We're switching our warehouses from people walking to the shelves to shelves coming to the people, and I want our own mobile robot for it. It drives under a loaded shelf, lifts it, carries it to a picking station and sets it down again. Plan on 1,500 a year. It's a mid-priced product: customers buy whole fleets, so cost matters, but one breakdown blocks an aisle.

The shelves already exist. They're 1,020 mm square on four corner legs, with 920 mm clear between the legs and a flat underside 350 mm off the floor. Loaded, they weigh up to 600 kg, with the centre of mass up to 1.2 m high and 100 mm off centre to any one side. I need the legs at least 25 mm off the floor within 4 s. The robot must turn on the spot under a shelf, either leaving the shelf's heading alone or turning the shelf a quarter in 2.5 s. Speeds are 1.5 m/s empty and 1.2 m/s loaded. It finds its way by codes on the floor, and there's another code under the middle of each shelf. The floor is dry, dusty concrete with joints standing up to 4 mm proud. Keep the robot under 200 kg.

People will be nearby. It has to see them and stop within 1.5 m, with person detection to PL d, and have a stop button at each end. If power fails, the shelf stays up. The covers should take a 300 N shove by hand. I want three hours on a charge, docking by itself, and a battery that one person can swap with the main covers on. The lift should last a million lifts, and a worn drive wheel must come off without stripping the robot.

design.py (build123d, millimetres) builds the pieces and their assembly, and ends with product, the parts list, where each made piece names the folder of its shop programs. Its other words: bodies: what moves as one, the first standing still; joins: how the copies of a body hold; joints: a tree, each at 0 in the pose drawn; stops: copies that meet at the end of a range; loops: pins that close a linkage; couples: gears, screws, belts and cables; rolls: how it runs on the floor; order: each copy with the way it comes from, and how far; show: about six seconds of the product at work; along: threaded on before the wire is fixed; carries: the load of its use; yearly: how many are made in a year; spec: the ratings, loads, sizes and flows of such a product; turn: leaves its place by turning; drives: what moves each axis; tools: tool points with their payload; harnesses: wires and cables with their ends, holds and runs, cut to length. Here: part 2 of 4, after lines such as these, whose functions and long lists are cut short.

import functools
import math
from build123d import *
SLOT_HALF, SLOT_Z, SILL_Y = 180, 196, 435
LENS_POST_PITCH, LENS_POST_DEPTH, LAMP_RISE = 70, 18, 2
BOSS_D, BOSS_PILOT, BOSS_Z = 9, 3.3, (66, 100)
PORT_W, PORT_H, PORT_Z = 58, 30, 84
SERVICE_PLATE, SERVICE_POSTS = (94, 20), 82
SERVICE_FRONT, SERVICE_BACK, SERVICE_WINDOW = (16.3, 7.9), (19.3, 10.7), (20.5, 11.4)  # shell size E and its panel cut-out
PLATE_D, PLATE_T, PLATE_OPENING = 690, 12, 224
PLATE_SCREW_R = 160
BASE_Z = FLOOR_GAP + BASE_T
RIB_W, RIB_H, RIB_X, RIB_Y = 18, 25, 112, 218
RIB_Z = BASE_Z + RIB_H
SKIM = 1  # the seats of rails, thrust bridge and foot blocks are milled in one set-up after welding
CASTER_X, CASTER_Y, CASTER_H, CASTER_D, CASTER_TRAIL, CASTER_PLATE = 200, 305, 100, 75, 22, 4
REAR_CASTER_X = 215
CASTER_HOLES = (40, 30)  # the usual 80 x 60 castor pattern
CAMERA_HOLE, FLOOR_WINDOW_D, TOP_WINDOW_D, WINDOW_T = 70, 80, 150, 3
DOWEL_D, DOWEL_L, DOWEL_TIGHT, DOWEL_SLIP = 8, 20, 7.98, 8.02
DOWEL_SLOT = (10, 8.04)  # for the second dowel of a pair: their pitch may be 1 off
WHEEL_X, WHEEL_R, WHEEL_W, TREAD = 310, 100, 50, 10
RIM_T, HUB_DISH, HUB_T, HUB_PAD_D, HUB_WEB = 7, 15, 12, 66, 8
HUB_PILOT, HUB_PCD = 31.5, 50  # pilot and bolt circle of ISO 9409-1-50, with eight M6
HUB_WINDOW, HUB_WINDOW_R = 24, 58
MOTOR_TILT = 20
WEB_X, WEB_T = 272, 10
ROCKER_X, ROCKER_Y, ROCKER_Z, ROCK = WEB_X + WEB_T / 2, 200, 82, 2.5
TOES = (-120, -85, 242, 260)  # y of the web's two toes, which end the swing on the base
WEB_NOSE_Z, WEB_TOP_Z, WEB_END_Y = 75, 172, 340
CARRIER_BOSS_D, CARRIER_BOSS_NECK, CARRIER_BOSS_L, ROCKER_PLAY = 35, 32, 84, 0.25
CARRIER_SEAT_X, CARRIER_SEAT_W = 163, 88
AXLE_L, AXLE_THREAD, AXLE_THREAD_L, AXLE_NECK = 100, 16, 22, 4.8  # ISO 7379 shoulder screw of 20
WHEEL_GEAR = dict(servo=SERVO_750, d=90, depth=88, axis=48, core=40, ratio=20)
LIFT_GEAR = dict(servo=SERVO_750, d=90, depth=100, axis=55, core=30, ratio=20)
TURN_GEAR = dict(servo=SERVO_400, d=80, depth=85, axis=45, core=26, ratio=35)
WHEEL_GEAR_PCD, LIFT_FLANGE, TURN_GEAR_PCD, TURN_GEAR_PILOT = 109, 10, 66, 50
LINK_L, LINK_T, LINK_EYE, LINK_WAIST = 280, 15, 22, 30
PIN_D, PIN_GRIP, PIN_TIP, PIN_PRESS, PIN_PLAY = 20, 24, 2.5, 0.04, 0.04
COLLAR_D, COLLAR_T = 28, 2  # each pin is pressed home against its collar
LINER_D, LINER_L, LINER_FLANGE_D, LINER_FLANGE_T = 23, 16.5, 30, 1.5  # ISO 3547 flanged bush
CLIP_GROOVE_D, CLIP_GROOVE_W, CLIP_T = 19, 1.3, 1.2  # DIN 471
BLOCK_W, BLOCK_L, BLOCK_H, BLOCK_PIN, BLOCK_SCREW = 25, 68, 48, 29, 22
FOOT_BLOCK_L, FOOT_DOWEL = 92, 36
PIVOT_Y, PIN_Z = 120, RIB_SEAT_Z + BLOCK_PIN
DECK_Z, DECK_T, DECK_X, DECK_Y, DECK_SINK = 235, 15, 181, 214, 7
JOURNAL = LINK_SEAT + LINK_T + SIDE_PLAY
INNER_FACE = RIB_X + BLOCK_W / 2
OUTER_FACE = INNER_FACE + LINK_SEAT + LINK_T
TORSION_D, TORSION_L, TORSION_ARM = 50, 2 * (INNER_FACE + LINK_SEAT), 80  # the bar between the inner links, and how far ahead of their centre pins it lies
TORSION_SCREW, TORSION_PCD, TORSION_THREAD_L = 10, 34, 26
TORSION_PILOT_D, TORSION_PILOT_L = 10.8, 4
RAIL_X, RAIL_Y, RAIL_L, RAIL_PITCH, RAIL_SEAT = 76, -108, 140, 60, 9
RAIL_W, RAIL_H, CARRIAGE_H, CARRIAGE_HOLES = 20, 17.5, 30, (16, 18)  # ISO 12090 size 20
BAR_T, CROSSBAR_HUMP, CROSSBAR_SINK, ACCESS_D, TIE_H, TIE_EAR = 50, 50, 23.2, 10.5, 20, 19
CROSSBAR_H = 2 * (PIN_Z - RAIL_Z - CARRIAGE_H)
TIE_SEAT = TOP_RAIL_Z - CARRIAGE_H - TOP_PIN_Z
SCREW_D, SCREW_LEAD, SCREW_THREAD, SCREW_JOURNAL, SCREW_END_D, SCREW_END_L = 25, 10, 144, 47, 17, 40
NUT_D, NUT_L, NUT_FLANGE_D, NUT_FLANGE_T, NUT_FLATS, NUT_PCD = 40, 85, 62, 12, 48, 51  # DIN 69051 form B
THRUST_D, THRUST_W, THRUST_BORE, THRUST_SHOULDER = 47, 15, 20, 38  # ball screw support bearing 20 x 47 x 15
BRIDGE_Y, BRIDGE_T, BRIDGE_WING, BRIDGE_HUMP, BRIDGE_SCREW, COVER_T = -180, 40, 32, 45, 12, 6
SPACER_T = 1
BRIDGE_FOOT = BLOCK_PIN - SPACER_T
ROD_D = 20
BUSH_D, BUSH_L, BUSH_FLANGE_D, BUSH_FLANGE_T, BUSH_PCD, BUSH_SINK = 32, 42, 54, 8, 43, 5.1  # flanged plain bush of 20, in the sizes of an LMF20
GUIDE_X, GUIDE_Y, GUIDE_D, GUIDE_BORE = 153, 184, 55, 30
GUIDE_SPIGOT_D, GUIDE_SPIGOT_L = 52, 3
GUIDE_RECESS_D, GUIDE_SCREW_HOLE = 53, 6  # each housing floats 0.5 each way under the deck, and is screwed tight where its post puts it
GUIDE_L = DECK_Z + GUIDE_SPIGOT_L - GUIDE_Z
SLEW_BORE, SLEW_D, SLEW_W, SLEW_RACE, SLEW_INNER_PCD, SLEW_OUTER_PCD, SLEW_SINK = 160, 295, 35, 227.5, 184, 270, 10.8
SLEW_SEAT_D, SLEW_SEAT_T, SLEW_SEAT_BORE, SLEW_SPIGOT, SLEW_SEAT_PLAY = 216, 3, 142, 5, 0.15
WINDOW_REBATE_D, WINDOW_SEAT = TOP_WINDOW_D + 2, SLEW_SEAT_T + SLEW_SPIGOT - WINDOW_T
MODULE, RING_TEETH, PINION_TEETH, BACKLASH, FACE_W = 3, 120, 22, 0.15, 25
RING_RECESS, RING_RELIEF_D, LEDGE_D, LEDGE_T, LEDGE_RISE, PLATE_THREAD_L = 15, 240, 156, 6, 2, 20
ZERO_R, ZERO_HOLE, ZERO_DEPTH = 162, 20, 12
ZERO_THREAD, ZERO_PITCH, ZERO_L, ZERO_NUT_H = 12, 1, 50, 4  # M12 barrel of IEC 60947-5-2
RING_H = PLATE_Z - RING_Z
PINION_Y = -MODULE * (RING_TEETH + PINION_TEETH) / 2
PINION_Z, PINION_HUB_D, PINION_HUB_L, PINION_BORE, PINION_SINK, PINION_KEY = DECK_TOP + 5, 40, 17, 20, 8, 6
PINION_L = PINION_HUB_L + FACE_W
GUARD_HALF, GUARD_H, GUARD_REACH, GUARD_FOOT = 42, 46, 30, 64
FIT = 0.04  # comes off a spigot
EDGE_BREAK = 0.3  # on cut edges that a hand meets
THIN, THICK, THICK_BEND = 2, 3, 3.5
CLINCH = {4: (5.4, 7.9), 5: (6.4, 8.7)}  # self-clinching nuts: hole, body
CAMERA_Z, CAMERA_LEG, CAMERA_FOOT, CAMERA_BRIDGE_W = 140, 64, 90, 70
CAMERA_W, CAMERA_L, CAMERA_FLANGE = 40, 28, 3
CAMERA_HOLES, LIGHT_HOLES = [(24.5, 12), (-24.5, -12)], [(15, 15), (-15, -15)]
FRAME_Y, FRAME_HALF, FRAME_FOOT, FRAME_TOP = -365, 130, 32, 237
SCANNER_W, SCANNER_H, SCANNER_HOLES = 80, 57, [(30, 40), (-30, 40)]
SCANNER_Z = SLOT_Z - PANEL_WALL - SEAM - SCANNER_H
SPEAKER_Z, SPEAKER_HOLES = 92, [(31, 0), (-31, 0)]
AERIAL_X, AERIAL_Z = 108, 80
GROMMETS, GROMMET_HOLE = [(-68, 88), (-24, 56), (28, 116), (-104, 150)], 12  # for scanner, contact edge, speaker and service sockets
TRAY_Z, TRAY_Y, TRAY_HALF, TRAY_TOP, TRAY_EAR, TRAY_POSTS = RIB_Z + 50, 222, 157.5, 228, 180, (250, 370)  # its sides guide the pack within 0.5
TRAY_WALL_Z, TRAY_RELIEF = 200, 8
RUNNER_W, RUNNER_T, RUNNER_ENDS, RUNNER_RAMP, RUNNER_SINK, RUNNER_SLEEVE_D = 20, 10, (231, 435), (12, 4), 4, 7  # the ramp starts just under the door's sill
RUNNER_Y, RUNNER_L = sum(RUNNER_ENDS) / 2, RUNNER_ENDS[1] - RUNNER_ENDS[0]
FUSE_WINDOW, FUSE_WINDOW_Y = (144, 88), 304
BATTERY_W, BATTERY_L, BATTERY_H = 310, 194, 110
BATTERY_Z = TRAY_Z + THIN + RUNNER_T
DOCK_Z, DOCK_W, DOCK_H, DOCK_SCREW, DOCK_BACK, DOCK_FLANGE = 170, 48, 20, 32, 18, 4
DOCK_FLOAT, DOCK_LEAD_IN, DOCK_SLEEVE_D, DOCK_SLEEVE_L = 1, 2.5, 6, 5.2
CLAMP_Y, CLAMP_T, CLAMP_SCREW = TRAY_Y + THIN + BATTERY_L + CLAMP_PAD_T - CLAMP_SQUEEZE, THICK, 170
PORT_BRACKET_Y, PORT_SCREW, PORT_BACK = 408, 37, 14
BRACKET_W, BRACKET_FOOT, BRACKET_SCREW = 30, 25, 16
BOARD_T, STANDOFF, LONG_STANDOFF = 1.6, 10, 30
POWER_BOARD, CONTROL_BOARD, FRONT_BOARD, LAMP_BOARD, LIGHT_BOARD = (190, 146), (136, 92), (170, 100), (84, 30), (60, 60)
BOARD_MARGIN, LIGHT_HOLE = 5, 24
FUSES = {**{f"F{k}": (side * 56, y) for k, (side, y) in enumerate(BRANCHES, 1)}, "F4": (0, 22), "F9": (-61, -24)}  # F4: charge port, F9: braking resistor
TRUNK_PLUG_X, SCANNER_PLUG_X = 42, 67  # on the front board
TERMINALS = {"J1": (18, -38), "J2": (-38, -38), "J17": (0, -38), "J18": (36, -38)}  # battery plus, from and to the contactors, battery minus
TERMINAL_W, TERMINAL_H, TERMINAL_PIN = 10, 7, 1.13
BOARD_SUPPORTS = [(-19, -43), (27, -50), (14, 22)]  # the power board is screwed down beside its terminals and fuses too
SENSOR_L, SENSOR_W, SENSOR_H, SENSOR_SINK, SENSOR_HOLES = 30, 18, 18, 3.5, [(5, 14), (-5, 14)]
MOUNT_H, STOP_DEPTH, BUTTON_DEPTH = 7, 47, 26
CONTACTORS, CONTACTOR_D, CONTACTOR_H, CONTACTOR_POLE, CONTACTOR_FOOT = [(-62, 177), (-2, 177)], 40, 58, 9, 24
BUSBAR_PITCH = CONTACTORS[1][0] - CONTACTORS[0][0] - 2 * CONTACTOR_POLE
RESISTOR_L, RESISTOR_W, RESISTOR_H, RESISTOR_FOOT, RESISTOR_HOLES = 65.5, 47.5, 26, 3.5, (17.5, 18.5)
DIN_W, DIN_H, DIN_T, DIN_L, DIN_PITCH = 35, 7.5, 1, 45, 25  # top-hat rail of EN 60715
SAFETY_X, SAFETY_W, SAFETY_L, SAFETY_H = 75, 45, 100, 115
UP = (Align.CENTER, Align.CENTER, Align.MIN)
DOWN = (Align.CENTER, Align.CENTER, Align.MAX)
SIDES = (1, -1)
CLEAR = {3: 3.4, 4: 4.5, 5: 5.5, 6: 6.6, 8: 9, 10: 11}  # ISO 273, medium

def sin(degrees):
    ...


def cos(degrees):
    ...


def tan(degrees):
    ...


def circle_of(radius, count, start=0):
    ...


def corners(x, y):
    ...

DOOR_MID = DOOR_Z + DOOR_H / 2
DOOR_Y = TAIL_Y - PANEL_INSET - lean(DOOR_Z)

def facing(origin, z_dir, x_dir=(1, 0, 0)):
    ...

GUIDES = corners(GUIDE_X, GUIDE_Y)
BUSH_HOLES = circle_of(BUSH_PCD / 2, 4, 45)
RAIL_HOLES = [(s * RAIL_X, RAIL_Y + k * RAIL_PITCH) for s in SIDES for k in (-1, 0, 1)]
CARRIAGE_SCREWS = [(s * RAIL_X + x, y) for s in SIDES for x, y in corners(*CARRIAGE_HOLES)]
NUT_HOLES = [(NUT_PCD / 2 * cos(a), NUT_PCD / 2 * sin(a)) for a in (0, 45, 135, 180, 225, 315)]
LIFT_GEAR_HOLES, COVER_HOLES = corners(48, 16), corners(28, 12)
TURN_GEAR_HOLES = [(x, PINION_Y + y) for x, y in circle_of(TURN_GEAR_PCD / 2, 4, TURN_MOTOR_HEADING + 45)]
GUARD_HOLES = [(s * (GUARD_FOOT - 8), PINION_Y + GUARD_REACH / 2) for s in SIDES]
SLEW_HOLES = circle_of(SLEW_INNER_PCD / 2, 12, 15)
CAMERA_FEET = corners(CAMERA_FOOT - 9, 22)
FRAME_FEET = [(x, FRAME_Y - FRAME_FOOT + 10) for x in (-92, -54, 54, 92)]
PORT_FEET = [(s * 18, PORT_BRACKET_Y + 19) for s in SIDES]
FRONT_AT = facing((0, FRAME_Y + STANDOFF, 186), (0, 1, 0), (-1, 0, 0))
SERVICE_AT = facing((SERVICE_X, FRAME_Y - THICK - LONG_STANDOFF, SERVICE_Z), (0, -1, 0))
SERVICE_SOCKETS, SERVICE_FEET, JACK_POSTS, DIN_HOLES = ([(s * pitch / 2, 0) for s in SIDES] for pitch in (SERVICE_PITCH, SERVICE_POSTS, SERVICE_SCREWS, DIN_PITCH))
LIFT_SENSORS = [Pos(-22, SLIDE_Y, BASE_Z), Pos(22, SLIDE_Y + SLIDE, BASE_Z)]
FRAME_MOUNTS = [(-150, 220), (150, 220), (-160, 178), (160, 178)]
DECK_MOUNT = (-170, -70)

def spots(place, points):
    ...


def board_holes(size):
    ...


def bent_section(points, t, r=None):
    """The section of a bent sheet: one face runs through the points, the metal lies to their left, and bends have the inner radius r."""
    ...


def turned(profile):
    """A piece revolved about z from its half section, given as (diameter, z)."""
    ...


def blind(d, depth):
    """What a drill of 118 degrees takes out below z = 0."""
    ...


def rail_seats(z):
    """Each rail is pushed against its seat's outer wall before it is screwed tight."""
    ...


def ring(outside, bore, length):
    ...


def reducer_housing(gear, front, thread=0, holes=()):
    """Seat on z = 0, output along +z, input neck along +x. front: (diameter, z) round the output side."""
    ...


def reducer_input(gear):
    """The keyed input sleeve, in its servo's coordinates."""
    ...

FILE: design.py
def make_lift_reducer_output():
    """The hollow shaft, in the ball screw's coordinates."""
    with BuildPart() as output:
        with BuildSketch(Plane.XY.offset(-SCREW_JOURNAL)):
            Circle(LIFT_GEAR["core"] / 2)
            Circle(SCREW_END_D / 2, mode=Mode.SUBTRACT)
            with Locations((SCREW_END_D / 2, 0)):
                Rectangle(4.6, 5, mode=Mode.SUBTRACT)
        extrude(amount=SCREW_JOURNAL - BRIDGE_T + 15 - LIFT_GEAR["depth"])
    return output.part


def make_turn_reducer():
    pilot = TURN_GEAR_PILOT - FIT
    return reducer_housing(TURN_GEAR, [(TURN_GEAR["d"], 0), (pilot, 0), (pilot, 17), (pilot - 2, 18)], 5, circle_of(TURN_GEAR_PCD / 2, 4, 45))


def make_turn_reducer_input():
    return reducer_input(TURN_GEAR)


def parallel_key(width, length):
    """DIN 6885 A, its back on x = 0."""
    with BuildPart() as key:
        with BuildSketch(Plane.YZ):
            SlotOverall(length, width, rotation=90)
        extrude(amount=width)
    return key.part


def make_pinion_key():
    return parallel_key(PINION_KEY, 25)


def make_screw_key():
    return parallel_key(5, 28)


PINION_KEY_AT = Pos(PINION_BORE / 2 - 3.5, 0, 16)
SCREW_KEY_AT = Pos(SCREW_END_D / 2 - 3, 0, -SCREW_JOURNAL - SCREW_END_L / 2)
SHAFT_TOP = PINION_L - PINION_SINK - 0.5


def make_turn_reducer_output():
    """Its shoulder, on which the pinion sits, lies on z = 0."""
    core, foot = TURN_GEAR["core"], DECK_Z - PINION_Z + 15 - TURN_GEAR["depth"]
    with BuildPart() as output:
        add(turned([(0, foot), (core, foot), (core, 0), (PINION_BORE, 0), (PINION_BORE, SHAFT_TOP - 1), (PINION_BORE - 2, SHAFT_TOP), (8, SHAFT_TOP), (8, SHAFT_TOP - 18), (0, SHAFT_TOP - 18)]))
        with Locations(PINION_KEY_AT):
            add(make_pinion_key(), mode=Mode.SUBTRACT)
    return output.part


# ---------------------------------------------------------------- drive units

RIM_D = 2 * (WHEEL_R - TREAD)


def hub_casting(stock=0):
    """Rim, web and centre pad; the face that meets the reducer lies on z = 0."""
    low, high, inside, web = -HUB_DISH - stock, WHEEL_W - HUB_DISH + stock, RIM_D / 2 - RIM_T, (HUB_T - HUB_WEB) / 2
    outside, draft, pad = RIM_D / 2 + stock, tan(2), HUB_PAD_D / 2
    parting = [(outside + high * draft, HUB_T / 2)] if stock else []
    with BuildPart() as casting:
        with BuildSketch(Plane.XZ) as section:
            Polygon((0, -stock), (pad - stock, -stock), (pad + web, web), (inside, web), (inside + (web - low) * draft, low), (outside, low), *parting, (outside, high),
                    (inside + (high - HUB_T + web) * draft, high), (inside, HUB_T - web), (pad + web, HUB_T - web), (pad - stock, HUB_T + stock), (0, HUB_T + stock), align=None)
            fillet([v for v in section.vertices() if abs(v.X - inside) < 1e-6], 4)
        revolve(axis=Axis.Z)
    return casting.part


def make_wheel_hub():
    with BuildPart() as hub:
        add(hub_casting())
        rims = hub.edges().filter_by(GeomType.CIRCLE).group_by(Axis.Z)
        chamfer(rims[0] + rims[-1], EDGE_BREAK)
        with Locations(Rot(180, 0, 0)):
            CounterSinkHole(HUB_PILOT / 2, HUB_PILOT / 2 + 0.5, counter_sink_angle=90)
        with PolarLocations(HUB_PCD / 2, 8):
            Hole(CLEAR[6] / 2)
        with PolarLocations(HUB_WINDOW_R, 7):
            Hole(HUB_WINDOW / 2)
        chamfer(hub.edges(Select.LAST).filter_by(GeomType.CIRCLE), EDGE_BREAK)
    return hub.part


def make_tyre():
    with BuildPart() as tyre:
        with Locations((0, 0, WHEEL_W / 2 - HUB_DISH)):
            Cylinder(WHEEL_R, WHEEL_W - 2)
        fillet(tyre.edges().filter_by(GeomType.CIRCLE), 4)
        Hole(RIM_D / 2)
    return tyre.part


def make_carrier_web():
    """The rocker; the wheel's axis is z. Its toes lie flat on the base at the ends of the swing."""
    a, b, c, d = [(y, ROCKER_Z - (ROCKER_Z - BASE_Z) / cos(ROCK) + abs(y - ROCKER_Y) * tan(ROCK)) for y in TOES]
    belly, over_rib, seat_top = BASE_Z + 9, RIB_Z + 3, CASTER_H + WEB_T
    lower = [a, b, (-50, belly), (RIB_Y - 22, belly), (RIB_Y - 14, over_rib), (RIB_Y + 14, over_rib), c, d, (TOES[3] + 5, ROCKER_Z), (WEB_END_Y, CASTER_H - 8)]
    upper = [(WEB_END_Y, seat_top + 8), (40, WEB_TOP_Z), (-40, WEB_TOP_Z), (TOES[0], WEB_NOSE_Z)]
    with BuildPart() as web:
        with BuildSketch() as blank:
            Polygon(*[(y, z - WHEEL_R) for y, z in lower + upper], align=None)
            fillet([v for v in blank.vertices() if v.Y > RIB_Z - WHEEL_R], 6)
        extrude(amount=WEB_T)
        Hole(WHEEL_GEAR["d"] / 2 + 0.15)
        with PolarLocations(WHEEL_GEAR_PCD / 2, 8, MOTOR_TILT):
            Hole(CLEAR[5] / 2)
        with Locations((ROCKER_Y, ROCKER_Z - WHEEL_R)):
            Hole(CARRIER_BOSS_NECK / 2 + 0.1)
    return web.part


BOSS_END = CARRIER_BOSS_L / 2
BOSS_NECK = [(CARRIER_BOSS_NECK - 1, BOSS_END), (CARRIER_BOSS_NECK, BOSS_END - 0.5), (CARRIER_BOSS_NECK, -WEB_T / 2)]


def make_carrier_boss():
    """It is welded through the web, and has a bush in each end."""
    mouth = LINER_D + 2
    return turned([*BOSS_NECK, (CARRIER_BOSS_D, -WEB_T / 2), (CARRIER_BOSS_D, -BOSS_END), (mouth, -BOSS_END), (LINER_D, 1 - BOSS_END), (LINER_D, BOSS_END - 1), (mouth, BOSS_END)])


def make_carrier_seat():
    """The shelf on the web under which a rear caster is screwed; the swivel's axis is z."""
    with BuildPart() as seat:
        with BuildSketch() as blank:
            with Locations((CARRIER_SEAT_X - REAR_CASTER_X, 0)):
                Rectangle(WEB_X - CARRIER_SEAT_X, CARRIER_SEAT_W, align=(Align.MIN, Align.CENTER))
            fillet(blank.vertices(), 8)
        extrude(amount=WEB_T)
        with Locations(corners(*CASTER_HOLES)):
            Hole(4)
    return seat.part


def make_carrier_axle():
    """Its shoulder seats on z = 0."""
    d, top = PIN_D - PIN_PLAY, AXLE_L + 14
    with BuildPart() as axle:
        add(turned([(0, -AXLE_THREAD_L), (AXLE_THREAD - 2.4, -AXLE_THREAD_L), (AXLE_THREAD, 1.2 - AXLE_THREAD_L), (AXLE_THREAD, -AXLE_NECK), (13.2, -AXLE_NECK), (13.2, 0),
                    (d - 1.2, 0), (d, 0.6), (d, AXLE_L), (30, AXLE_L), (30, top - 1.2), (27.6, top), (0, top)]))
        with BuildSketch(Plane.XY.offset(top)):
            RegularPolygon(5, 6, major_radius=False)
        extrude(amount=-8.8, mode=Mode.SUBTRACT)
    return axle.part


# ---------------------------------------------------------------- lift

TORSION_HOLES = circle_of(TORSION_PCD / 2, 6)
TORSION_END = [(d, TORSION_L / 2 + z) for d, z in ((TORSION_PILOT_D - 2, TORSION_PILOT_L), (TORSION_PILOT_D, TORSION_PILOT_L - 1), (TORSION_PILOT_D, 0), (TORSION_D - 1, 0), (TORSION_D, -0.5))]


def make_scissor_link():
    """All four are alike; the inner ones take the torsion bar's pilot and screws."""
    slope = math.degrees(math.asin((LINK_WAIST - LINK_EYE) / (LINK_L / 2)))
    eye, waist = (LINK_L / 2 + LINK_EYE * sin(slope), LINK_EYE * cos(slope)), (LINK_WAIST * sin(slope), LINK_WAIST * cos(slope))
    with BuildPart() as link:
        with BuildSketch():
            with BuildLine():
                for s in SIDES:
                    ThreePointArc((s * eye[0], -eye[1]), (s * (LINK_L / 2 + LINK_EYE), 0), (s * eye[0], eye[1]))
                    ThreePointArc((-waist[0], s * waist[1]), (0, s * LINK_WAIST), (waist[0], s * waist[1]))
                for a, b in zip(corners(*eye), corners(*waist)):
                    Line(a, b)
            make_face()
        extrude(amount=LINK_T)
        with GridLocations(LINK_L / 2, 0, 3, 1):
            Hole(LINER_D / 2)
        with Locations((-TORSION_ARM, 0)):
            with Locations((0, 0), *TORSION_HOLES):
                Hole(CLEAR[TORSION_SCREW] / 2)
    return link.part


def make_torsion_bar():
    """It joins the inner links, and so keeps both scissors in step under a shelf that is loaded on one side."""
    with BuildPart() as bar:
        half = [(0, TORSION_L / 2 + TORSION_PILOT_L), *TORSION_END]
        add(turned([(d, -z) for d, z in half] + half[::-1]))
        with Locations([facing((x, y, s * TORSION_L / 2), (0, 0, s)) for s in SIDES for x, y in TORSION_HOLES]):
            Hole(TORSION_SCREW / 2, TORSION_THREAD_L)
    return bar.part


def make_link_bush():
    """The flange stands on z = 0, the sleeve hangs below."""
    with BuildPart() as bush:
        Cylinder(LINER_D / 2, LINER_L - LINER_FLANGE_T, align=DOWN)
        chamfer(bush.edges().filter_by(GeomType.CIRCLE).sort_by(Axis.Z)[0], 0.6, 0.6 * tan(20), reference=bush.faces().filter_by(GeomType.CYLINDER)[0])
        Cylinder(LINER_FLANGE_D / 2, LINER_FLANGE_T, align=UP)
        Hole(PIN_D / 2)
        fillet(bush.edges().filter_by(GeomType.CIRCLE).group_by(Axis.Z)[-1].sort_by(SortBy.RADIUS)[0], 0.9 * LINER_FLANGE_T)
        with Locations((0, -LINER_FLANGE_D / 2)):  # the joint of the rolled strip
            Box(0.1 + 0.008 * LINER_D, LINER_FLANGE_D, 3 * LINER_L, mode=Mode.SUBTRACT)
    return bush.part


def pressed_pin(hole, grip):
    """Seat, collar, journal, circlip groove and tip; the collar stands on z = 0."""
    seat, d, groove = hole + PIN_PRESS, PIN_D - PIN_PLAY, JOURNAL + CLIP_GROOVE_W
    tip = groove + PIN_TIP
    return turned([(0, -grip), (seat - 1.6, -grip), (seat, 0.8 - grip), (seat, 0), (COLLAR_D, 0), (COLLAR_D, COLLAR_T), (d, COLLAR_T),
                   (d, JOURNAL), (CLIP_GROOVE_D, JOURNAL), (CLIP_GROOVE_D, groove), (d, groove), (d, tip - 0.8), (d - 1.6, tip), (0, tip)])


def make_pivot_pin():
    return pressed_pin(PIN_D, PIN_GRIP)


def make_centre_pin():
    """It is pressed into the inner link's eye, so the outer link's bush bears evenly, with 22 MPa."""
    return pressed_pin(LINER_D, LINK_T)


def make_circlip():
    with BuildPart() as clip:
        with BuildSketch():
            with Locations((0, -0.5)):
                Circle(CLIP_GROOVE_D / 2 + 2.1)
            with Locations([(s * 3.2, CLIP_GROOVE_D / 2 + 1.6) for s in SIDES]):
                Circle(2.3)
                Circle(1, mode=Mode.SUBTRACT)
            Circle(CLIP_GROOVE_D / 2, mode=Mode.SUBTRACT)
            Rectangle(2, 20, align=(Align.CENTER, Align.MIN), mode=Mode.SUBTRACT)
        extrude(amount=CLIP_T)
    return clip.part


DOWEL_DEPTH, PIN_DEPTH = DOWEL_L / 2 + 2, PIN_GRIP + 2


def dowel_slot(x, z):
    """It points at the round hole of the other dowel."""
    with BuildSketch(Plane.XY.offset(z)) as slot:
        with Locations((x, 0)):
            SlotOverall(*DOWEL_SLOT)
    return slot.sketch


def pin_block(length, dowel):
    """The pin's axis is y; the seat lies below it."""
    with BuildPart() as block:
        with Locations((0, 0, -BLOCK_PIN)):
            Box(length, BLOCK_W, BLOCK_H, align=UP)
        chamfer(block.edges().filter_by(Axis.Y).group_by(Axis.Z)[-1], 4)
        with Locations(Plane.XZ):
            Hole(PIN_D / 2)
        with GridLocations(2 * BLOCK_SCREW, 0, 2, 1):
            Hole(CLEAR[8] / 2)
        with Locations(facing((dowel, 0, -BLOCK_PIN), (0, 0, -1))):
            Hole(DOWEL_SLIP / 2, DOWEL_DEPTH)
    return block.part


def make_foot_block():
    """Half the screw's thrust acts beside it: one dowel takes it, and a second in a slot keeps the block from turning."""
    with BuildPart() as block:
        add(pin_block(FOOT_BLOCK_L, FOOT_DOWEL))
        extrude(dowel_slot(-FOOT_DOWEL, -BLOCK_PIN), amount=DOWEL_DEPTH, mode=Mode.SUBTRACT)
    return block.part


def make_pivot_block():
    return pin_block(BLOCK_L, 0)


def make_crossbar():
    """It carries the ball nut and the outer links' lower pins, and is bent most at the nut's bore; the screw's axis is y."""
    half = [(OUTER_FACE, -CROSSBAR_H / 2), (OUTER_FACE, CROSSBAR_H / 2), (50, CROSSBAR_H / 2), (24, CROSSBAR_HUMP)]
    with BuildPart() as bar:
        with BuildSketch(Plane.XZ) as side:
            Polygon(*half, *[(-x, z) for x, z in half[::-1]], align=None)
            fillet([v for v in side.vertices() if abs(v.X) < RAIL_X], 12)
            chamfer([v for v in side.vertices() if abs(v.X) > RAIL_X], 5)
        extrude(amount=BAR_T / 2, both=True)
        with Locations(Plane.XZ.offset(BAR_T / 2)):
            CounterSinkHole(NUT_D / 2, NUT_D / 2 + 0.4, counter_sink_angle=90)
            with Locations(NUT_HOLES):
                Hole(3, 18)
            with Locations(LIFT_GEAR_HOLES):  # a driver reaches the reducer's screws through these
                Hole(ACCESS_D / 2)
        with Locations([(x, y, CROSSBAR_H / 2) for x, y in CARRIAGE_SCREWS]):
            CounterBoreHole(CLEAR[5] / 2, 4.75, CROSSBAR_SINK)
        with Locations([facing((s * OUTER_FACE, 0, 0), (s, 0, 0), (0, 1, 0)) for s in SIDES]):
            add(blind(PIN_D, PIN_DEPTH), mode=Mode.SUBTRACT)
        with Locations([facing((at.position.X, 0, -CROSSBAR_H / 2), (0, 0, -1)) for at in LIFT_SENSORS]):  # for the end switches' targets
            Hole(4, 12)
    return bar.part


def make_tie_bar():
    """It is screwed under the upper carriages, and its ears carry the inner links' upper pins."""
    with BuildPart() as bar:
        with BuildSketch(Plane.XY.offset(-TIE_H)):
            RectangleRounded(2 * INNER_FACE, BAR_T, 3)
        extrude(amount=TIE_H + TIE_EAR)
        with Locations((0, 0, TIE_SEAT)):
            Box(2 * (INNER_FACE - BLOCK_W), BAR_T, 2 * TIE_EAR, align=UP, mode=Mode.SUBTRACT)
        with Locations(CARRIAGE_SCREWS):
            Hole(CLEAR[5] / 2)
        with Locations([facing((s * INNER_FACE, 0, 0), (s, 0, 0), (0, 1, 0)) for s in SIDES]):
            add(blind(PIN_D, PIN_DEPTH), mode=Mode.SUBTRACT)
    return bar.part


def make_thrust_bridge():
    """It spans the long ribs and takes the screw's thrust; the screw's axis is y."""
    half = [(RIB_X + RIB_W / 2, -BRIDGE_FOOT), (RIB_X + RIB_W / 2, BRIDGE_WING - BLOCK_PIN), (RIB_X - 17, BRIDGE_WING - BLOCK_PIN), (58, BRIDGE_HUMP)]
    with BuildPart() as bridge:
        with BuildSketch(Plane.XZ) as side:
            Polygon(*half, *[(-x, z) for x, z in half[::-1]], align=None)
            fillet([v for v in side.vertices() if abs(v.X) < RIB_X], 12)
        extrude(amount=BRIDGE_T / 2, both=True)
        with Locations(facing((0, BRIDGE_T / 2, 0), (0, 1, 0))):
            Hole(THRUST_SHOULDER / 2)
            CounterSinkHole(THRUST_D / 2, THRUST_D / 2 + 0.4, 2 * THRUST_W, 90)
            with Locations(LIFT_GEAR_HOLES):
                Hole(CLEAR[6] / 2)
            with Locations(COVER_HOLES):
                Hole(3, 18)
        with Locations(corners(RIB_X, BRIDGE_SCREW)):
            Hole(CLEAR[8] / 2)
        with Locations(facing((RIB_X, 0, -BRIDGE_FOOT), (0, 0, -1))):
            Hole(DOWEL_SLIP / 2, DOWEL_DEPTH)
        extrude(dowel_slot(-RIB_X, -BRIDGE_FOOT), amount=DOWEL_DEPTH, mode=Mode.SUBTRACT)
    return bridge.part


def make_bridge_spacer():
    """Ground in pairs, from 0.8 to 1.2 in steps of 0.02. The carriages are gauged from the ribs' seats, and the pair is taken that brings the screw to its nut's height."""
    with BuildPart() as spacer:
        with BuildSketch():
            RectangleRounded(RIB_W, BRIDGE_T, 2)
        extrude(amount=SPACER_T)
        with GridLocations(0, BRIDGE_SCREW, 1, 3):
            Hole(CLEAR[8] / 2)
    return spacer.part


def make_bearing_cover():
    """It takes the screw's pull when the lift runs onto its lower stops; its screws stand close to the bearings, between the heads of the nut's screws."""
    with BuildPart() as cover:
        with BuildSketch():
            RectangleRounded(84, 56, 8)
        extrude(amount=COVER_T)
        Hole(THRUST_SHOULDER / 2)
        with Locations(COVER_HOLES):
            Hole(CLEAR[6] / 2)
    return cover.part


def make_ball_screw():
    """Its shoulder lies on z = 0, the thread above, journal and keyed end below."""
    end = -SCREW_JOURNAL - SCREW_END_L
    with BuildPart() as screw:
        add(turned([(0, end), (SCREW_END_D - 2, end), (SCREW_END_D, end + 1), (SCREW_END_D, -SCREW_JOURNAL), (THRUST_BORE, -SCREW_JOURNAL), (THRUST_BORE, 0), (SCREW_D, 0), (SCREW_D, SCREW_THREAD), (0, SCREW_THREAD)]))
        with Locations(SCREW_KEY_AT):
            add(make_screw_key(), mode=Mode.SUBTRACT)
    return screw.part


def make_ball_nut():
    with BuildPart() as nut:
        with BuildSketch():
            Circle(NUT_FLANGE_D / 2)
            Rectangle(NUT_FLANGE_D + 2, NUT_FLATS, mode=Mode.INTERSECT)
        extrude(amount=-NUT_FLANGE_T)
        with Locations(NUT_HOLES):
            Hole(CLEAR[6] / 2)
        Cylinder((NUT_D - FIT) / 2, NUT_L - NUT_FLANGE_T, align=UP)
        Hole(SCREW_D / 2)
    return nut.part


def make_thrust_inner_ring():
    return ring(33.4, THRUST_BORE, THRUST_W)


def make_thrust_outer_ring():
    return ring(THRUST_D, 33.6, THRUST_W)


def make_lock_nut():
    with BuildPart() as nut:
        add(ring(32, THRUST_BORE, 16))
        with PolarLocations(16, 4):
            Box(4, 4, 5, align=UP, mode=Mode.SUBTRACT)
    return nut.part


def rail_section(gap=0):
    with BuildSketch() as section:
        Rectangle(RAIL_W + 2 * gap, RAIL_H + gap, align=(Align.CENTER, Align.MIN))
        with Locations([(s * RAIL_W / 2, 11) for s in SIDES]):
            Rectangle(5.4 - 2 * gap, 5 - 2 * gap, mode=Mode.SUBTRACT)
    return section.sketch


def make_rail():
    with BuildPart() as rail:
        with BuildSketch(Plane.XZ):
            add(rail_section())
        extrude(amount=RAIL_L / 2, both=True)
        with Locations([(0, k * RAIL_PITCH, RAIL_H) for k in (-1, 0, 1)]):
            CounterBoreHole(3, 4.75, RAIL_H - RAIL_SEAT)
    return rail.part


def make_carriage():
    with BuildPart() as carriage:
        with Locations((0, 0, 4.6)):
            Box(44, 50.5, CARRIAGE_H - 4.6, align=UP)
            Box(43, 77.5, CARRIAGE_H - 5.6, align=UP)
        with BuildSketch(Plane.XZ):
            add(rail_section(0.05))
        extrude(amount=40, both=True, mode=Mode.SUBTRACT)
        with Locations([(x, y, CARRIAGE_H) for x, y in corners(*CARRIAGE_HOLES)]):
            Hole(2.5, 6)
    return carriage.part


GUIDE_SEAT_L = BUSH_L - BUSH_FLANGE_T + 2
GUIDE_SPIGOT = [(GUIDE_SPIGOT_D - d, GUIDE_L - z) for d, z in ((1, 0), (0, 0.5), (0, GUIDE_SPIGOT_L + 1))]
UPPER_BLOCK_X = OUTER_FACE - BLOCK_W / 2


def make_guide_bush():
    """The flange's seat lies on z = 0, the flange below it."""
    with BuildPart() as bush:
        Cylinder(BUSH_D / 2, BUSH_L - BUSH_FLANGE_T, align=UP)
        Cylinder(BUSH_FLANGE_D / 2, BUSH_FLANGE_T, align=DOWN)
        Hole(ROD_D / 2 + 0.03)
        with Locations([facing((x, y, -BUSH_FLANGE_T), (0, 0, -1)) for x, y in BUSH_HOLES]):
            CounterBoreHole(CLEAR[5] / 2, 4.5, BUSH_SINK)
    return bush.part


def make_guide_housing():
    with BuildPart() as housing:
        add(turned([(BUSH_D + 1, 0), (GUIDE_D, 0), (GUIDE_D, GUIDE_SPIGOT[-1][1]), *GUIDE_SPIGOT[::-1], (GUIDE_BORE, GUIDE_L), (GUIDE_BORE, GUIDE_SEAT_L), (BUSH_D, GUIDE_SEAT_L), (BUSH_D, 0.5)]))
        with Locations(Pos(0, 0, GUIDE_L), Rot(180, 0, 0)):
            with Locations(BUSH_HOLES):
                Hole(2.5, 17)
    return housing.part


def make_lift_deck():
    half = [(48, PINION_Y - 48), (90, -DECK_Y), (DECK_X, -DECK_Y), (DECK_X, DECK_Y)]
    holes = {GUIDE_SCREW_HOLE: [(x + u, y + v) for x, y in GUIDES for u, v in BUSH_HOLES], CLEAR[5]: TURN_GEAR_HOLES, 5: RAIL_HOLES, 4: GUARD_HOLES, 3: [DECK_MOUNT], ZERO_THREAD: [(-ZERO_R, 0)],
             8: [(x, PIVOT_Y + y) for x, y in corners(UPPER_BLOCK_X, BLOCK_SCREW)], SLEW_BORE: [(0, 0)], TURN_GEAR_PILOT: [(0, PINION_Y)]}
    with BuildPart() as deck:
        with BuildSketch() as blank:
            Polygon(*half, *[(-x, y) for x, y in half[::-1]], align=None)
            fillet(blank.vertices(), 30)
        extrude(amount=DECK_T)
        for d, points in holes.items():
            with Locations(points):
                Hole(d / 2)
        with Locations([facing((x, y, 0), (0, 0, -1)) for x, y in SLEW_HOLES]):
            CounterBoreHole(CLEAR[10] / 2, 9.5, DECK_SINK)
        with Locations([facing((x, y, 0), (0, 0, -1)) for x, y in GUIDES]):
            CounterBoreHole(GUIDE_BORE / 2, GUIDE_RECESS_D / 2, GUIDE_SPIGOT_L)
        with Locations([facing((s * UPPER_BLOCK_X, PIVOT_Y, 0), (0, 0, -1)) for s in SIDES]):
            add(blind(DOWEL_TIGHT, DOWEL_L / 2), mode=Mode.SUBTRACT)
        extrude(rail_seats(0), amount=SKIM, mode=Mode.SUBTRACT)
    return deck.part


# ---------------------------------------------------------------- turntable

def gear_outline(teeth):
    """Involute teeth of 20 degrees, one of them on +x."""
    pitch = MODULE * teeth / 2
    base, root, tip = pitch * cos(20), pitch - 1.25 * MODULE, pitch + MODULE
    involute = lambda r: math.tan(math.acos(base / r)) - math.acos(base / r)
    half = lambda r: math.degrees((math.pi * MODULE / 2 - BACKLASH) / (2 * pitch) + involute(pitch) - involute(max(r, base)))
    foot = max(base, root)
    with BuildSketch() as wheel:
        with BuildLine():
            edges = []
            for k in range(teeth):
                on = lambda r, side, k=k: Vector(r, 0).rotate(Axis.Z, 360 * k / teeth + side * half(r))
                for side in SIDES:
                    if foot > root:
                        edges += [Edge.make_line(on(root, side), on(foot, side)), Edge.make_three_point_arc(*(on(r, side) for r in (foot, (foot + pitch) / 2, pitch)))]
                    start = pitch if foot > root else root
                    edges.append(Edge.make_three_point_arc(*(on(r, side) for r in (start, (start + tip) / 2, tip))))
                edges += [Edge.make_three_point_arc(on(tip, -1), on(tip, 0), on(tip, 1)), Edge.make_line(on(root, 1), on(root, -1, k + 1))]
            add(edges)
        make_face()
    return wheel.sketch


RING_TOP = RING_H + LEDGE_RISE
RING_UNDER = [(SLEW_D + 1.6, 0), (SLEW_D, 0.8), (SLEW_D, RING_RECESS), (RING_RELIEF_D, RING_RECESS), (RING_RELIEF_D, RING_TOP - LEDGE_T), (LEDGE_D, RING_TOP - LEDGE_T), (LEDGE_D, RING_TOP)]
RING_OVER = [(PLATE_OPENING - 1.2, RING_TOP), (PLATE_OPENING - 0.2, RING_TOP - 0.5), (PLATE_OPENING - 0.2, RING_H), (344, RING_H), (344, FACE_W)]


def make_ring_gear():
    with BuildPart() as gear:
        with BuildSketch():
            add(gear_outline(RING_TEETH))
            Circle(170, mode=Mode.SUBTRACT)
        extrude(amount=FACE_W)
        add(turned([*RING_UNDER, *RING_OVER, (RING_OVER[-1][0], 0)]))
        with Locations(circle_of(SLEW_OUTER_PCD / 2, 12)):
            Hole(5)
        with Locations([(x, y, RING_H) for x, y in circle_of(PLATE_SCREW_R, 4, 45)]):
            add(blind(10, PLATE_THREAD_L), mode=Mode.SUBTRACT)
        with Locations(facing((-ZERO_R, 0, 0), (0, 0, -1))):  # the only hole in the zero switch's track
            add(blind(ZERO_HOLE, ZERO_DEPTH), mode=Mode.SUBTRACT)
    return gear.part

PINION_INSIDE = [(28, PINION_L), (28, PINION_L - PINION_SINK), (PINION_BORE, PINION_L - PINION_SINK), (PINION_BORE, 0.6), (PINION_BORE + 1.2, 0)]
KEYWAY_TO = PINION_BORE / 2 + 2.8  # DIN 6885


def make_pinion():
    with BuildPart() as pinion:
        with BuildSketch(Plane.XY.offset(PINION_HUB_L)):
            add(gear_outline(PINION_TEETH))
        extrude(amount=FACE_W)
        Cylinder(PINION_HUB_D / 2, PINION_HUB_L, align=UP)
        add(turned([(0, PINION_L), *PINION_INSIDE, (0, 0)]), mode=Mode.SUBTRACT)
        Box(KEYWAY_TO, PINION_KEY, PINION_L, align=(Align.MIN, Align.CENTER, Align.MIN), mode=Mode.SUBTRACT)
    return pinion.part


def seat_spigot(way):
    """One side of the bearing seat, from the spigot's tip to the flange's rim."""
    d, face = SLEW_BORE - SLEW_SEAT_PLAY, SLEW_SEAT_T * (way > 0)
    return [(d - 1.6, face + way * SLEW_SPIGOT), (d, face + way * (SLEW_SPIGOT - 0.8)), (d, face), (SLEW_SEAT_D - 2 * EDGE_BREAK, face), (SLEW_SEAT_D, face - way * EDGE_BREAK)]


def broken_mouth(d, z, way):
    """The broken edge of a bore, in a face that looks that way along z."""
    return [(d + 2 * EDGE_BREAK, z), (d, z - way * EDGE_BREAK)]


WINDOW_REBATE = [*broken_mouth(WINDOW_REBATE_D, SLEW_SEAT_T + SLEW_SPIGOT, 1), (WINDOW_REBATE_D, WINDOW_SEAT), *broken_mouth(SLEW_SEAT_BORE, WINDOW_SEAT, 1)]
SEAT_MOUTH = broken_mouth(SLEW_SEAT_BORE, -SLEW_SPIGOT, -1)


def make_bearing_seat():
    with BuildPart() as seat:
        add(turned([*SEAT_MOUTH[::-1], *seat_spigot(-1), *seat_spigot(1)[::-1], *WINDOW_REBATE]))
        with Locations(SLEW_HOLES):
            Hole(CLEAR[10] / 2)
    return seat.part


def disc(d, thickness):
    with BuildPart() as piece:
        Cylinder(d / 2, thickness, align=UP)
    return piece.part


def make_top_window():
    """It shuts the shaft over the camera and the boards. A silicone bead round its rim holds it; with that cut, a suction cup lifts it out through ledge and plate."""
    return disc(TOP_WINDOW_D, WINDOW_T)


def make_floor_window():
    return disc(FLOOR_WINDOW_D, WINDOW_T)


def slew_race(gap):
    return [(SLEW_RACE + gap + d, z) for d, z in ((0, 0), (0, SLEW_W / 2 - 7), (14, SLEW_W / 2), (0, SLEW_W / 2 + 7), (0, SLEW_W))]


def make_slewing_inner_ring():
    with BuildPart() as inner:
        add(turned([(SLEW_BORE, 1), (SLEW_BORE + 2, 0), *slew_race(-0.1), (SLEW_BORE + 2, SLEW_W), (SLEW_BORE, SLEW_W - 1)]))
        with Locations(SLEW_HOLES):
            Hole(5)
    return inner.part


def make_slewing_outer_ring():
    with BuildPart() as outer:
        add(turned([(SLEW_D, 1), (SLEW_D - 2, 0), *slew_race(0.1), (SLEW_D - 2, SLEW_W), (SLEW_D, SLEW_W - 1)]))
        with Locations([facing((x, y, 0), (0, 0, -1)) for x, y in circle_of(SLEW_OUTER_PCD / 2, 12)]):
            CounterBoreHole(CLEAR[10] / 2, 8.75, SLEW_SINK)
    return outer.part


# ---------------------------------------------------------------- sheet metal

def make_pinion_guard():
    """It keeps fingers out of the gears' mesh while the plate is up."""
    with BuildPart() as guard:
        with BuildSketch(Plane.XY.offset(3 * THIN)):
            add(bent_section([(s * GUARD_HALF, PINION_Y + y) for s in SIDES for y in (GUARD_REACH, -GUARD_HALF)[::s]], THIN))
        extrude(amount=GUARD_H - 3 * THIN)
        with BuildSketch(Plane.XZ.offset(-PINION_Y)):  # feet
            for s in SIDES:
                add(bent_section([(s * GUARD_HALF, GUARD_H), (s * GUARD_HALF, 0), (s * GUARD_FOOT, 0)][::s], THIN))
        extrude(amount=-GUARD_REACH)
        with Locations(GUARD_HOLES):
            Hole(CLEAR[4] / 2)
    return guard.part


def make_camera_bridge():
    top = CAMERA_Z - THICK - BASE_Z
    half = [(CAMERA_FOOT, 0), (CAMERA_LEG, 0), (CAMERA_LEG, top)]
    with BuildPart() as bridge:
        with BuildSketch(Plane.XZ):
            add(bent_section([(-x, z) for x, z in half] + half[::-1], THICK, THICK_BEND))
        extrude(amount=CAMERA_BRIDGE_W / 2, both=True)
        with Locations(CAMERA_FEET):
            Hole(CLEAR[4] / 2)
        with Locations([(s * x, y) for x, y in CAMERA_HOLES for s in SIDES]):
            Hole(1.5)
    return bridge.part


def make_front_frame():
    """It carries scanner, speaker, aerials and front board, and closes the slot from behind."""
    holes = {CLEAR[4]: [(x, SCANNER_Z + z) for x, z in SCANNER_HOLES], 6.5: [(s * AERIAL_X, AERIAL_Z) for s in SIDES], GROMMET_HOLE: GROMMETS,
             3: FRAME_MOUNTS + [(p.X, p.Z) for p in spots(FRONT_AT, board_holes(FRONT_BOARD)) + spots(SERVICE_AT, SERVICE_FEET)] + [(x, SPEAKER_Z) for x, _ in SPEAKER_HOLES]}
    with BuildPart() as frame:
        with BuildSketch(Plane.YZ):
            add(bent_section([(FRAME_Y - FRAME_FOOT, BASE_Z), (FRAME_Y, BASE_Z), (FRAME_Y, FRAME_TOP)], THICK, THICK_BEND))
        extrude(amount=FRAME_HALF, both=True)
        with BuildSketch(Plane.XZ.offset(-FRAME_Y)):
            with Locations((0, FRAME_TOP)):
                RectangleRounded(2 * SLOT_HALF - 10, 110, 8, align=(Align.CENTER, Align.MAX))
        extrude(amount=THICK)
        with BuildSketch(Plane.XZ.offset(-FRAME_Y)):
            for d, points in holes.items():
                with Locations(points):
                    Circle(d / 2)
        extrude(amount=THICK, mode=Mode.SUBTRACT)
        with Locations(FRAME_FEET):
            Hole(CLEAR[5] / 2)
    return frame.part


def d_shape(width, height, r):
    """The outline of a D-sub shell; the width is taken over its rounded corners."""
    with BuildSketch() as shape:
        Trapezoid(width + 2 * r * (tan(50) - 1), height, 80, rotation=180)
        fillet(shape.vertices(), r)
    return shape.sketch


def make_service_plate():
    with BuildPart() as plate:
        with BuildSketch():
            RectangleRounded(*SERVICE_PLATE, 3)
            with Locations(SERVICE_SOCKETS):
                add(d_shape(*SERVICE_WINDOW, 2), mode=Mode.SUBTRACT)
        extrude(amount=THICK)
        with Locations(SERVICE_FEET):
            Hole(CLEAR[3] / 2)
        with Locations(SERVICE_SOCKETS):
            with Locations(JACK_POSTS):
                Hole(1.5)
    return plate.part


def make_battery_tray():
    with BuildPart() as tray:
        with BuildSketch(Plane.XZ.offset(-TRAY_Y - TRAY_RELIEF)):  # floor and sides
            add(bent_section([(-TRAY_HALF, TRAY_TOP), (-TRAY_HALF, TRAY_Z), (TRAY_HALF, TRAY_Z), (TRAY_HALF, TRAY_TOP)], THIN))
        extrude(amount=TRAY_Y + 2 * TRAY_RELIEF - CLAMP_Y)
        with BuildSketch(Plane.YZ):  # end wall
            add(bent_section([(TRAY_Y, TRAY_WALL_Z), (TRAY_Y, TRAY_Z), (TRAY_Y + 20, TRAY_Z)], THIN))
        extrude(amount=TRAY_HALF - TRAY_RELIEF, both=True)
        for s in SIDES:  # ears for the clamp and the door
            with BuildSketch(Plane.XY.offset(BATTERY_Z)):
                add(bent_section([(s * TRAY_EAR, CLAMP_Y), (s * (TRAY_HALF - THIN), CLAMP_Y), (s * (TRAY_HALF - THIN), CLAMP_Y - 20)][::s], THIN))
            extrude(amount=TRAY_TOP - BATTERY_Z)
        with BuildSketch(Plane.XZ):
            with Locations((0, DOCK_Z)):
                RectangleRounded(DOCK_W + 2 * DOCK_FLOAT, DOCK_H + 2 * DOCK_FLOAT, 2)
                with GridLocations(2 * DOCK_SCREW, 0, 2, 1):
                    Circle(CLINCH[4][0] / 2)
            with Locations([(s * CLAMP_SCREW, DOOR_MID) for s in SIDES]):
                Circle(CLINCH[5][0] / 2)
        extrude(amount=-500, mode=Mode.SUBTRACT)
        with BuildSketch(Plane.XY.offset(TRAY_Z)):  # with the battery out, the fuses are reached through this window
            with Locations((0, FUSE_WINDOW_Y)):
                RectangleRounded(*FUSE_WINDOW, 8)
        extrude(amount=THIN, mode=Mode.SUBTRACT)
        with Locations([(s * RIB_X, y) for s in SIDES for y in TRAY_POSTS]):
            Hole(CLEAR[5] / 2)
    return tray.part


def make_battery_runner():
    end, (ramp_l, ramp_h) = RUNNER_L / 2, RUNNER_RAMP
    with BuildPart() as runner:
        with BuildSketch(Plane.YZ):
            Polygon((-end, 0), (end, 0), (end, RUNNER_T - ramp_h), (end - ramp_l, RUNNER_T), (-end, RUNNER_T), align=None)
        extrude(amount=RUNNER_W / 2, both=True)
        with Locations([(0, y - RUNNER_Y, RUNNER_T) for y in TRAY_POSTS]):
            CounterBoreHole(RUNNER_SLEEVE_D / 2 + 0.1, 5.5, RUNNER_SINK)
    return runner.part


def make_battery_clamp():
    with BuildPart() as clamp:
        with BuildSketch():
            RectangleRounded(2 * CLAMP_SCREW + 13, 30, 5)
        extrude(amount=CLAMP_T)
        with GridLocations(2 * CLAMP_SCREW, 0, 2, 1):
            Hole(CLEAR[5] / 2)
    return clamp.part


def make_port_bracket():
    with BuildPart() as bracket:
        with BuildSketch(Plane.YZ):
            add(bent_section([(PORT_BRACKET_Y, PORT_Z + 20), (PORT_BRACKET_Y, BASE_Z), (PORT_BRACKET_Y + 27, BASE_Z)], THICK, THICK_BEND))
        extrude(amount=PORT_SCREW + 8, both=True)
        with BuildSketch(Plane.XZ):
            with Locations((0, PORT_Z)):
                RectangleRounded(PORT_W + 1, PORT_H + 1, 12.5)
                with GridLocations(2 * PORT_SCREW, 0, 2, 1):
                    Circle(CLINCH[4][0] / 2)
        extrude(amount=-500, mode=Mode.SUBTRACT)
        with Locations(PORT_FEET):
            Hole(CLEAR[5] / 2)
    return bracket.part


def make_panel_bracket():
    with BuildPart() as bracket:
        with BuildSketch(Plane.YZ):
            add(bent_section([(0, BOSS_Z[1] + 8 - BASE_Z), (0, 0), (BRACKET_FOOT, 0)], THICK, THICK_BEND))
        extrude(amount=BRACKET_W / 2, both=True)
        with Locations([Plane.XZ * Pos(0, z - BASE_Z) for z in BOSS_Z]):
            Hole(CLEAR[4] / 2)
        with Locations((0, BRACKET_SCREW)):
            Hole(CLEAR[5] / 2)
    return bracket.part


# ---------------------------------------------------------------- boards

def board(size, holes, opening=0, pegs=()):
    with BuildPart() as bare:
        with BuildSketch():
            RectangleRounded(*size, 3)
        extrude(amount=BOARD_T)
        with Locations(holes):
            Hole(1.6)
        for x, y, d in pegs:  # for the pegs of sockets, fuse holders and terminals
            with Locations((x, y)):
                Hole(d / 2)
        if opening:
            Hole(opening / 2)
    return bare.part


LAMP_HOLES = [(s * LENS_POST_PITCH / 2, 7) for s in SIDES]
TERMINAL_PINS = [(i * (TERMINAL_W - TERMINAL_PIN) / 2, j * (TERMINAL_W - TERMINAL_PIN) / 2) for i in (-1, 0, 1) for j in (-1, 0, 1) if i or j]


def make_power_board():
    terminals = [(x + u, y + v, 1.85) for x, y in TERMINALS.values() for u, v in TERMINAL_PINS] + [(x, y, 5.3) for x, y in TERMINALS.values()]
    return board(POWER_BOARD, board_holes(POWER_BOARD) + BOARD_SUPPORTS, pegs=[(x, y, 2.4) for x, y in FUSES.values()] + terminals)


def make_control_board():
    return board(CONTROL_BOARD, board_holes(CONTROL_BOARD))


def make_front_board():
    return board(FRONT_BOARD, board_holes(FRONT_BOARD), pegs=[(x + s * peg, -45.4, 3) for x, peg in ((TRUNK_PLUG_X, 9.85), (SCANNER_PLUG_X, 2.35)) for s in SIDES] + [(s * 80.4, 34, 3) for s in SIDES])


def make_lamp_board():
    return board(LAMP_BOARD, LAMP_HOLES)


def make_light_board():
    return board(LIGHT_BOARD, LIGHT_HOLES, LIGHT_HOLE)


# ---------------------------------------------------------------- bought electrics

def make_battery():
    with BuildPart() as pack:
        with BuildSketch(Plane.XZ):
            RectangleRounded(BATTERY_W, BATTERY_H, 5, align=(Align.CENTER, Align.MIN))
        extrude(amount=-BATTERY_L)
        with Locations((0, 0, DOCK_Z - BATTERY_Z)):
            Box(DOCK_W + 0.4, 26, DOCK_H + 0.4, mode=Mode.SUBTRACT)
            with GridLocations(2 * DOCK_SCREW, 0, 2, 1):
                Box(13, 14, DOCK_H, mode=Mode.SUBTRACT)
        with BuildSketch(Plane.XZ.offset(-BATTERY_L)):  # grip
            with Locations((0, BATTERY_H - 22)):
                SlotOverall(110, 24)
        extrude(amount=22, mode=Mode.SUBTRACT)
    return pack.part


def flanged_connector(screw, hole, back, nose, nose_l):
    """The flange stands on z = 0; back reaches below it, the nose above."""
    with BuildPart() as connector:
        with BuildSketch():
            RectangleRounded(2 * screw + 12, 32, 4)
        extrude(amount=DOCK_FLANGE)
        with BuildSketch():
            RectangleRounded(DOCK_W, DOCK_H, 2)
        extrude(amount=-back)
        with BuildSketch():
            RectangleRounded(*nose)
        extrude(amount=nose_l)
        with GridLocations(2 * screw, 0, 2, 1):
            Hole(hole / 2)
    return connector.part


def make_battery_dock():
    """It floats on two sleeves, and its tapered end finds the pack's socket."""
    with BuildPart() as dock:
        add(flanged_connector(DOCK_SCREW, DOCK_SLEEVE_D + 2 * DOCK_FLOAT, 14, (DOCK_W, DOCK_H, 2), DOCK_BACK))
        with BuildPart(mode=Mode.INTERSECT):
            with BuildSketch(Plane.XY.offset(-14)):
                RectangleRounded(DOCK_W - 2 * DOCK_LEAD_IN, DOCK_H - 2 * DOCK_LEAD_IN, 1)
            extrude(amount=14, taper=-30)
            Box(100, 100, DOCK_BACK, align=UP)
    return dock.part


def make_dock_sleeve():
    under = DOCK_FLANGE + 0.2
    return turned([(4.2, 0), (DOCK_SLEEVE_D, 0), (DOCK_SLEEVE_D, under), (12, under), (12, DOCK_SLEEVE_L), (4.2, DOCK_SLEEVE_L)])


def make_charge_port():
    reach = DOOR_Y - PORT_BRACKET_Y + DOCK_FLANGE
    with BuildPart() as port:
        add(flanged_connector(PORT_SCREW, CLEAR[4], PORT_BACK, (PORT_W, PORT_H, 12), reach))
        with BuildSketch(Plane.XY.offset(reach)):
            RectangleRounded(PORT_W - 5, PORT_H - 5, 10)
        extrude(amount=-16, taper=12, mode=Mode.SUBTRACT)
        for x, d in ((-13, 6), (-4, 2), (4, 2), (13, 6)):  # power and CAN pins
            with Locations((x, 0, reach - 16)):
                Cylinder(d / 2, 9, align=UP)
    return port.part


def make_contactor():
    with BuildPart() as contactor:
        Cylinder(CONTACTOR_D / 2, CONTACTOR_H - 2, align=UP)
        fillet(contactor.edges().sort_by(Axis.Z)[-1], 2)
        with BuildSketch():
            SlotCenterToCenter(2 * CONTACTOR_FOOT, 11, rotation=90)
        extrude(amount=4)
        with GridLocations(0, 2 * CONTACTOR_FOOT, 1, 2):
            Hole(CLEAR[4] / 2)
        Box(2, 28, CONTACTOR_H + 8, align=UP)
        with Locations([(s * CONTACTOR_POLE, 0, CONTACTOR_H) for s in SIDES]):
            Cylinder(5, 3, align=DOWN)
            Hole(2.5, 9)
    return contactor.part


def make_busbar():
    with BuildPart() as busbar:
        with BuildSketch():
            SlotCenterToCenter(BUSBAR_PITCH, 13)
        extrude(amount=THIN)
        with GridLocations(BUSBAR_PITCH, 0, 2, 1):
            Hole(CLEAR[5] / 2)
    return busbar.part


def make_board_terminal():
    with BuildPart() as terminal:
        Box(TERMINAL_W, TERMINAL_W, TERMINAL_H, align=UP)
        Hole(2.5)
        with Locations(TERMINAL_PINS):
            Box(TERMINAL_PIN, TERMINAL_PIN, 2.5, align=DOWN)
    return terminal.part


def make_brake_resistor():
    """Its leads leave at +x."""
    with BuildPart() as resistor:
        Box(RESISTOR_L, RESISTOR_W, RESISTOR_FOOT, align=UP)
        Box(RESISTOR_L, 27, RESISTOR_H, align=UP)
        with Locations((0, 0, RESISTOR_H)):
            with GridLocations(0, 4.5, 1, 5):
                Box(RESISTOR_L, 2, 3, align=DOWN, mode=Mode.SUBTRACT)
        with Locations(corners(*RESISTOR_HOLES)):
            Hole(CLEAR[4] / 2)
    return resistor.part


def make_din_rail():
    half = [(DIN_W / 2 - 4, 0), (DIN_W / 2 - 4, DIN_H - DIN_T), (DIN_W / 2, DIN_H - DIN_T)]
    with BuildPart() as rail:
        with BuildSketch(Plane.YZ):
            add(bent_section([(-y, z) for y, z in half[::-1]] + half, DIN_T, 0.8))
        extrude(amount=DIN_L / 2, both=True)
        with Locations(DIN_HOLES):
            Hole(CLEAR[4] / 2)
    return rail.part


def make_safety_controller():
    """It clips over its rail's flanges, whose top is z = 0; the wires go in at its two ends."""
    with BuildPart() as case:
        with Locations((0, 0, -4)):
            Box(SAFETY_W, SAFETY_L, SAFETY_H, align=UP)
        chamfer(case.edges().filter_by(Axis.X).group_by(Axis.Z)[-1], 10)
        Box(SAFETY_W, DIN_W - 1, 4, align=DOWN, mode=Mode.SUBTRACT)
        Box(SAFETY_W, DIN_W, DIN_T, align=DOWN, mode=Mode.SUBTRACT)
    return case.part


def make_service_socket():
    """Its flange stands on z = 0."""
    with BuildPart() as body:
        with BuildSketch():
            RectangleRounded(30.8, 12.5, 1)
        extrude(amount=1)
        extrude(d_shape(*SERVICE_FRONT, 2.5), amount=7)
        extrude(d_shape(*SERVICE_BACK, 2), amount=-8)
        with Locations(JACK_POSTS):
            Hole(1.55)
        for count, y in ((5, 1.42), (4, -1.42)):
            with Locations((0, y, 7)):
                with GridLocations(2.77, 0, count, 1):
                    Hole(0.55, 4)
    return body.part


def make_camera():
    with BuildPart() as camera:
        Box(CAMERA_W + 18, CAMERA_W, CAMERA_FLANGE, align=UP)
        Box(CAMERA_W, CAMERA_W, CAMERA_L, align=UP)
        with Locations(corners(*CAMERA_HOLES[0])):
            Hole(CLEAR[3] / 2)
        with Locations([(x, y, CAMERA_L) for x, y in LIGHT_HOLES]):
            Hole(1.5, 8)
        Cylinder(10, CAMERA_L + 20, align=UP)
        with Locations((0, 0, CAMERA_L + 20)):
            Cone(5, 8.5, 3, align=DOWN, mode=Mode.SUBTRACT)
    return camera.part


def make_scanner():
    """Its back lies on y = 0."""
    with BuildPart() as scanner:
        with Locations((0, -SCANNER_W / 2)):
            Box(SCANNER_W, SCANNER_W, SCANNER_H, align=UP)
        fillet(scanner.edges().filter_by(Axis.Z).group_by(Axis.Y)[0], 12)
        with Locations((0, -SCANNER_W / 2, SCANNER_H)):
            Cone(26, 23, 38, align=UP)
        fillet(scanner.edges().sort_by(Axis.Z)[-1], 4)
        with Locations([facing((x, 0, z), (0, 1, 0)) for x, z in SCANNER_HOLES]):
            Hole(2, 8)
    return scanner.part


def make_speaker():
    with BuildPart() as speaker:
        with BuildSketch():
            SlotCenterToCenter(2 * SPEAKER_HOLES[0][0], 10)
        extrude(amount=3)
        add(turned([(0, 0), (52, 0), (52, 22), (46, 22), (14, 15), (0, 17)]))
        with Locations(SPEAKER_HOLES):
            Hole(CLEAR[3] / 2)
    return speaker.part


def make_aerial():
    return turned([(0, -10), (6.35, -10), (6.35, 0), (11, 0), (11, 12), (9, 14), (8, 48), (6, 50), (0, 50)])


def hex_nut(flats, bore, height):
    with BuildPart() as nut:
        with BuildSketch():
            RegularPolygon(flats / 2, 6, major_radius=False)
        extrude(amount=-height)
        Hole(bore / 2)
    return nut.part


def make_aerial_nut():
    return hex_nut(8, 6.35, 2)


def make_grommet():
    return turned([(7, -2), (GROMMET_HOLE, -2), (14, 0), (GROMMET_HOLE, 0), (GROMMET_HOLE, THICK), (17, THICK), (17, THICK + 2), (7, THICK + 2)])


def make_proximity_switch():
    """It senses upward, over its origin; the lead leaves at +y."""
    with BuildPart() as switch:
        with Locations((0, (SENSOR_L - SENSOR_W) / 2)):
            Box(SENSOR_W, SENSOR_L, SENSOR_H, align=UP)
        fillet(switch.edges().filter_by(Axis.Z), 2)
        with Locations([(x, y, SENSOR_H) for x, y in SENSOR_HOLES]):
            CounterBoreHole(CLEAR[3] / 2, 3, SENSOR_SINK)
    return switch.part


def make_zero_switch():
    """It is screwed up through the deck, and comes out downward with only plate and hood off; its face lies on z = 0."""
    return turned([(0, -ZERO_L), (ZERO_THREAD - 1, -ZERO_L), (ZERO_THREAD, 0.5 - ZERO_L), (ZERO_THREAD, -0.5), (ZERO_THREAD - 1, 0), (0, 0)])


def make_zero_switch_nut():
    return hex_nut(17, ZERO_THREAD, ZERO_NUT_H)


def make_tie_mount():
    """A saddle for a cable that runs along y; the tie passes under its two bridges."""
    with BuildPart() as mount:
        Box(14, 20, MOUNT_H, align=UP)
        with Locations((0, 0, 2.5)):
            Box(14, 6, 2.7, align=UP, mode=Mode.SUBTRACT)
        with Locations((0, 0, MOUNT_H)):
            CounterBoreHole(CLEAR[3] / 2, 3.3, MOUNT_H - 2)
    return mount.part
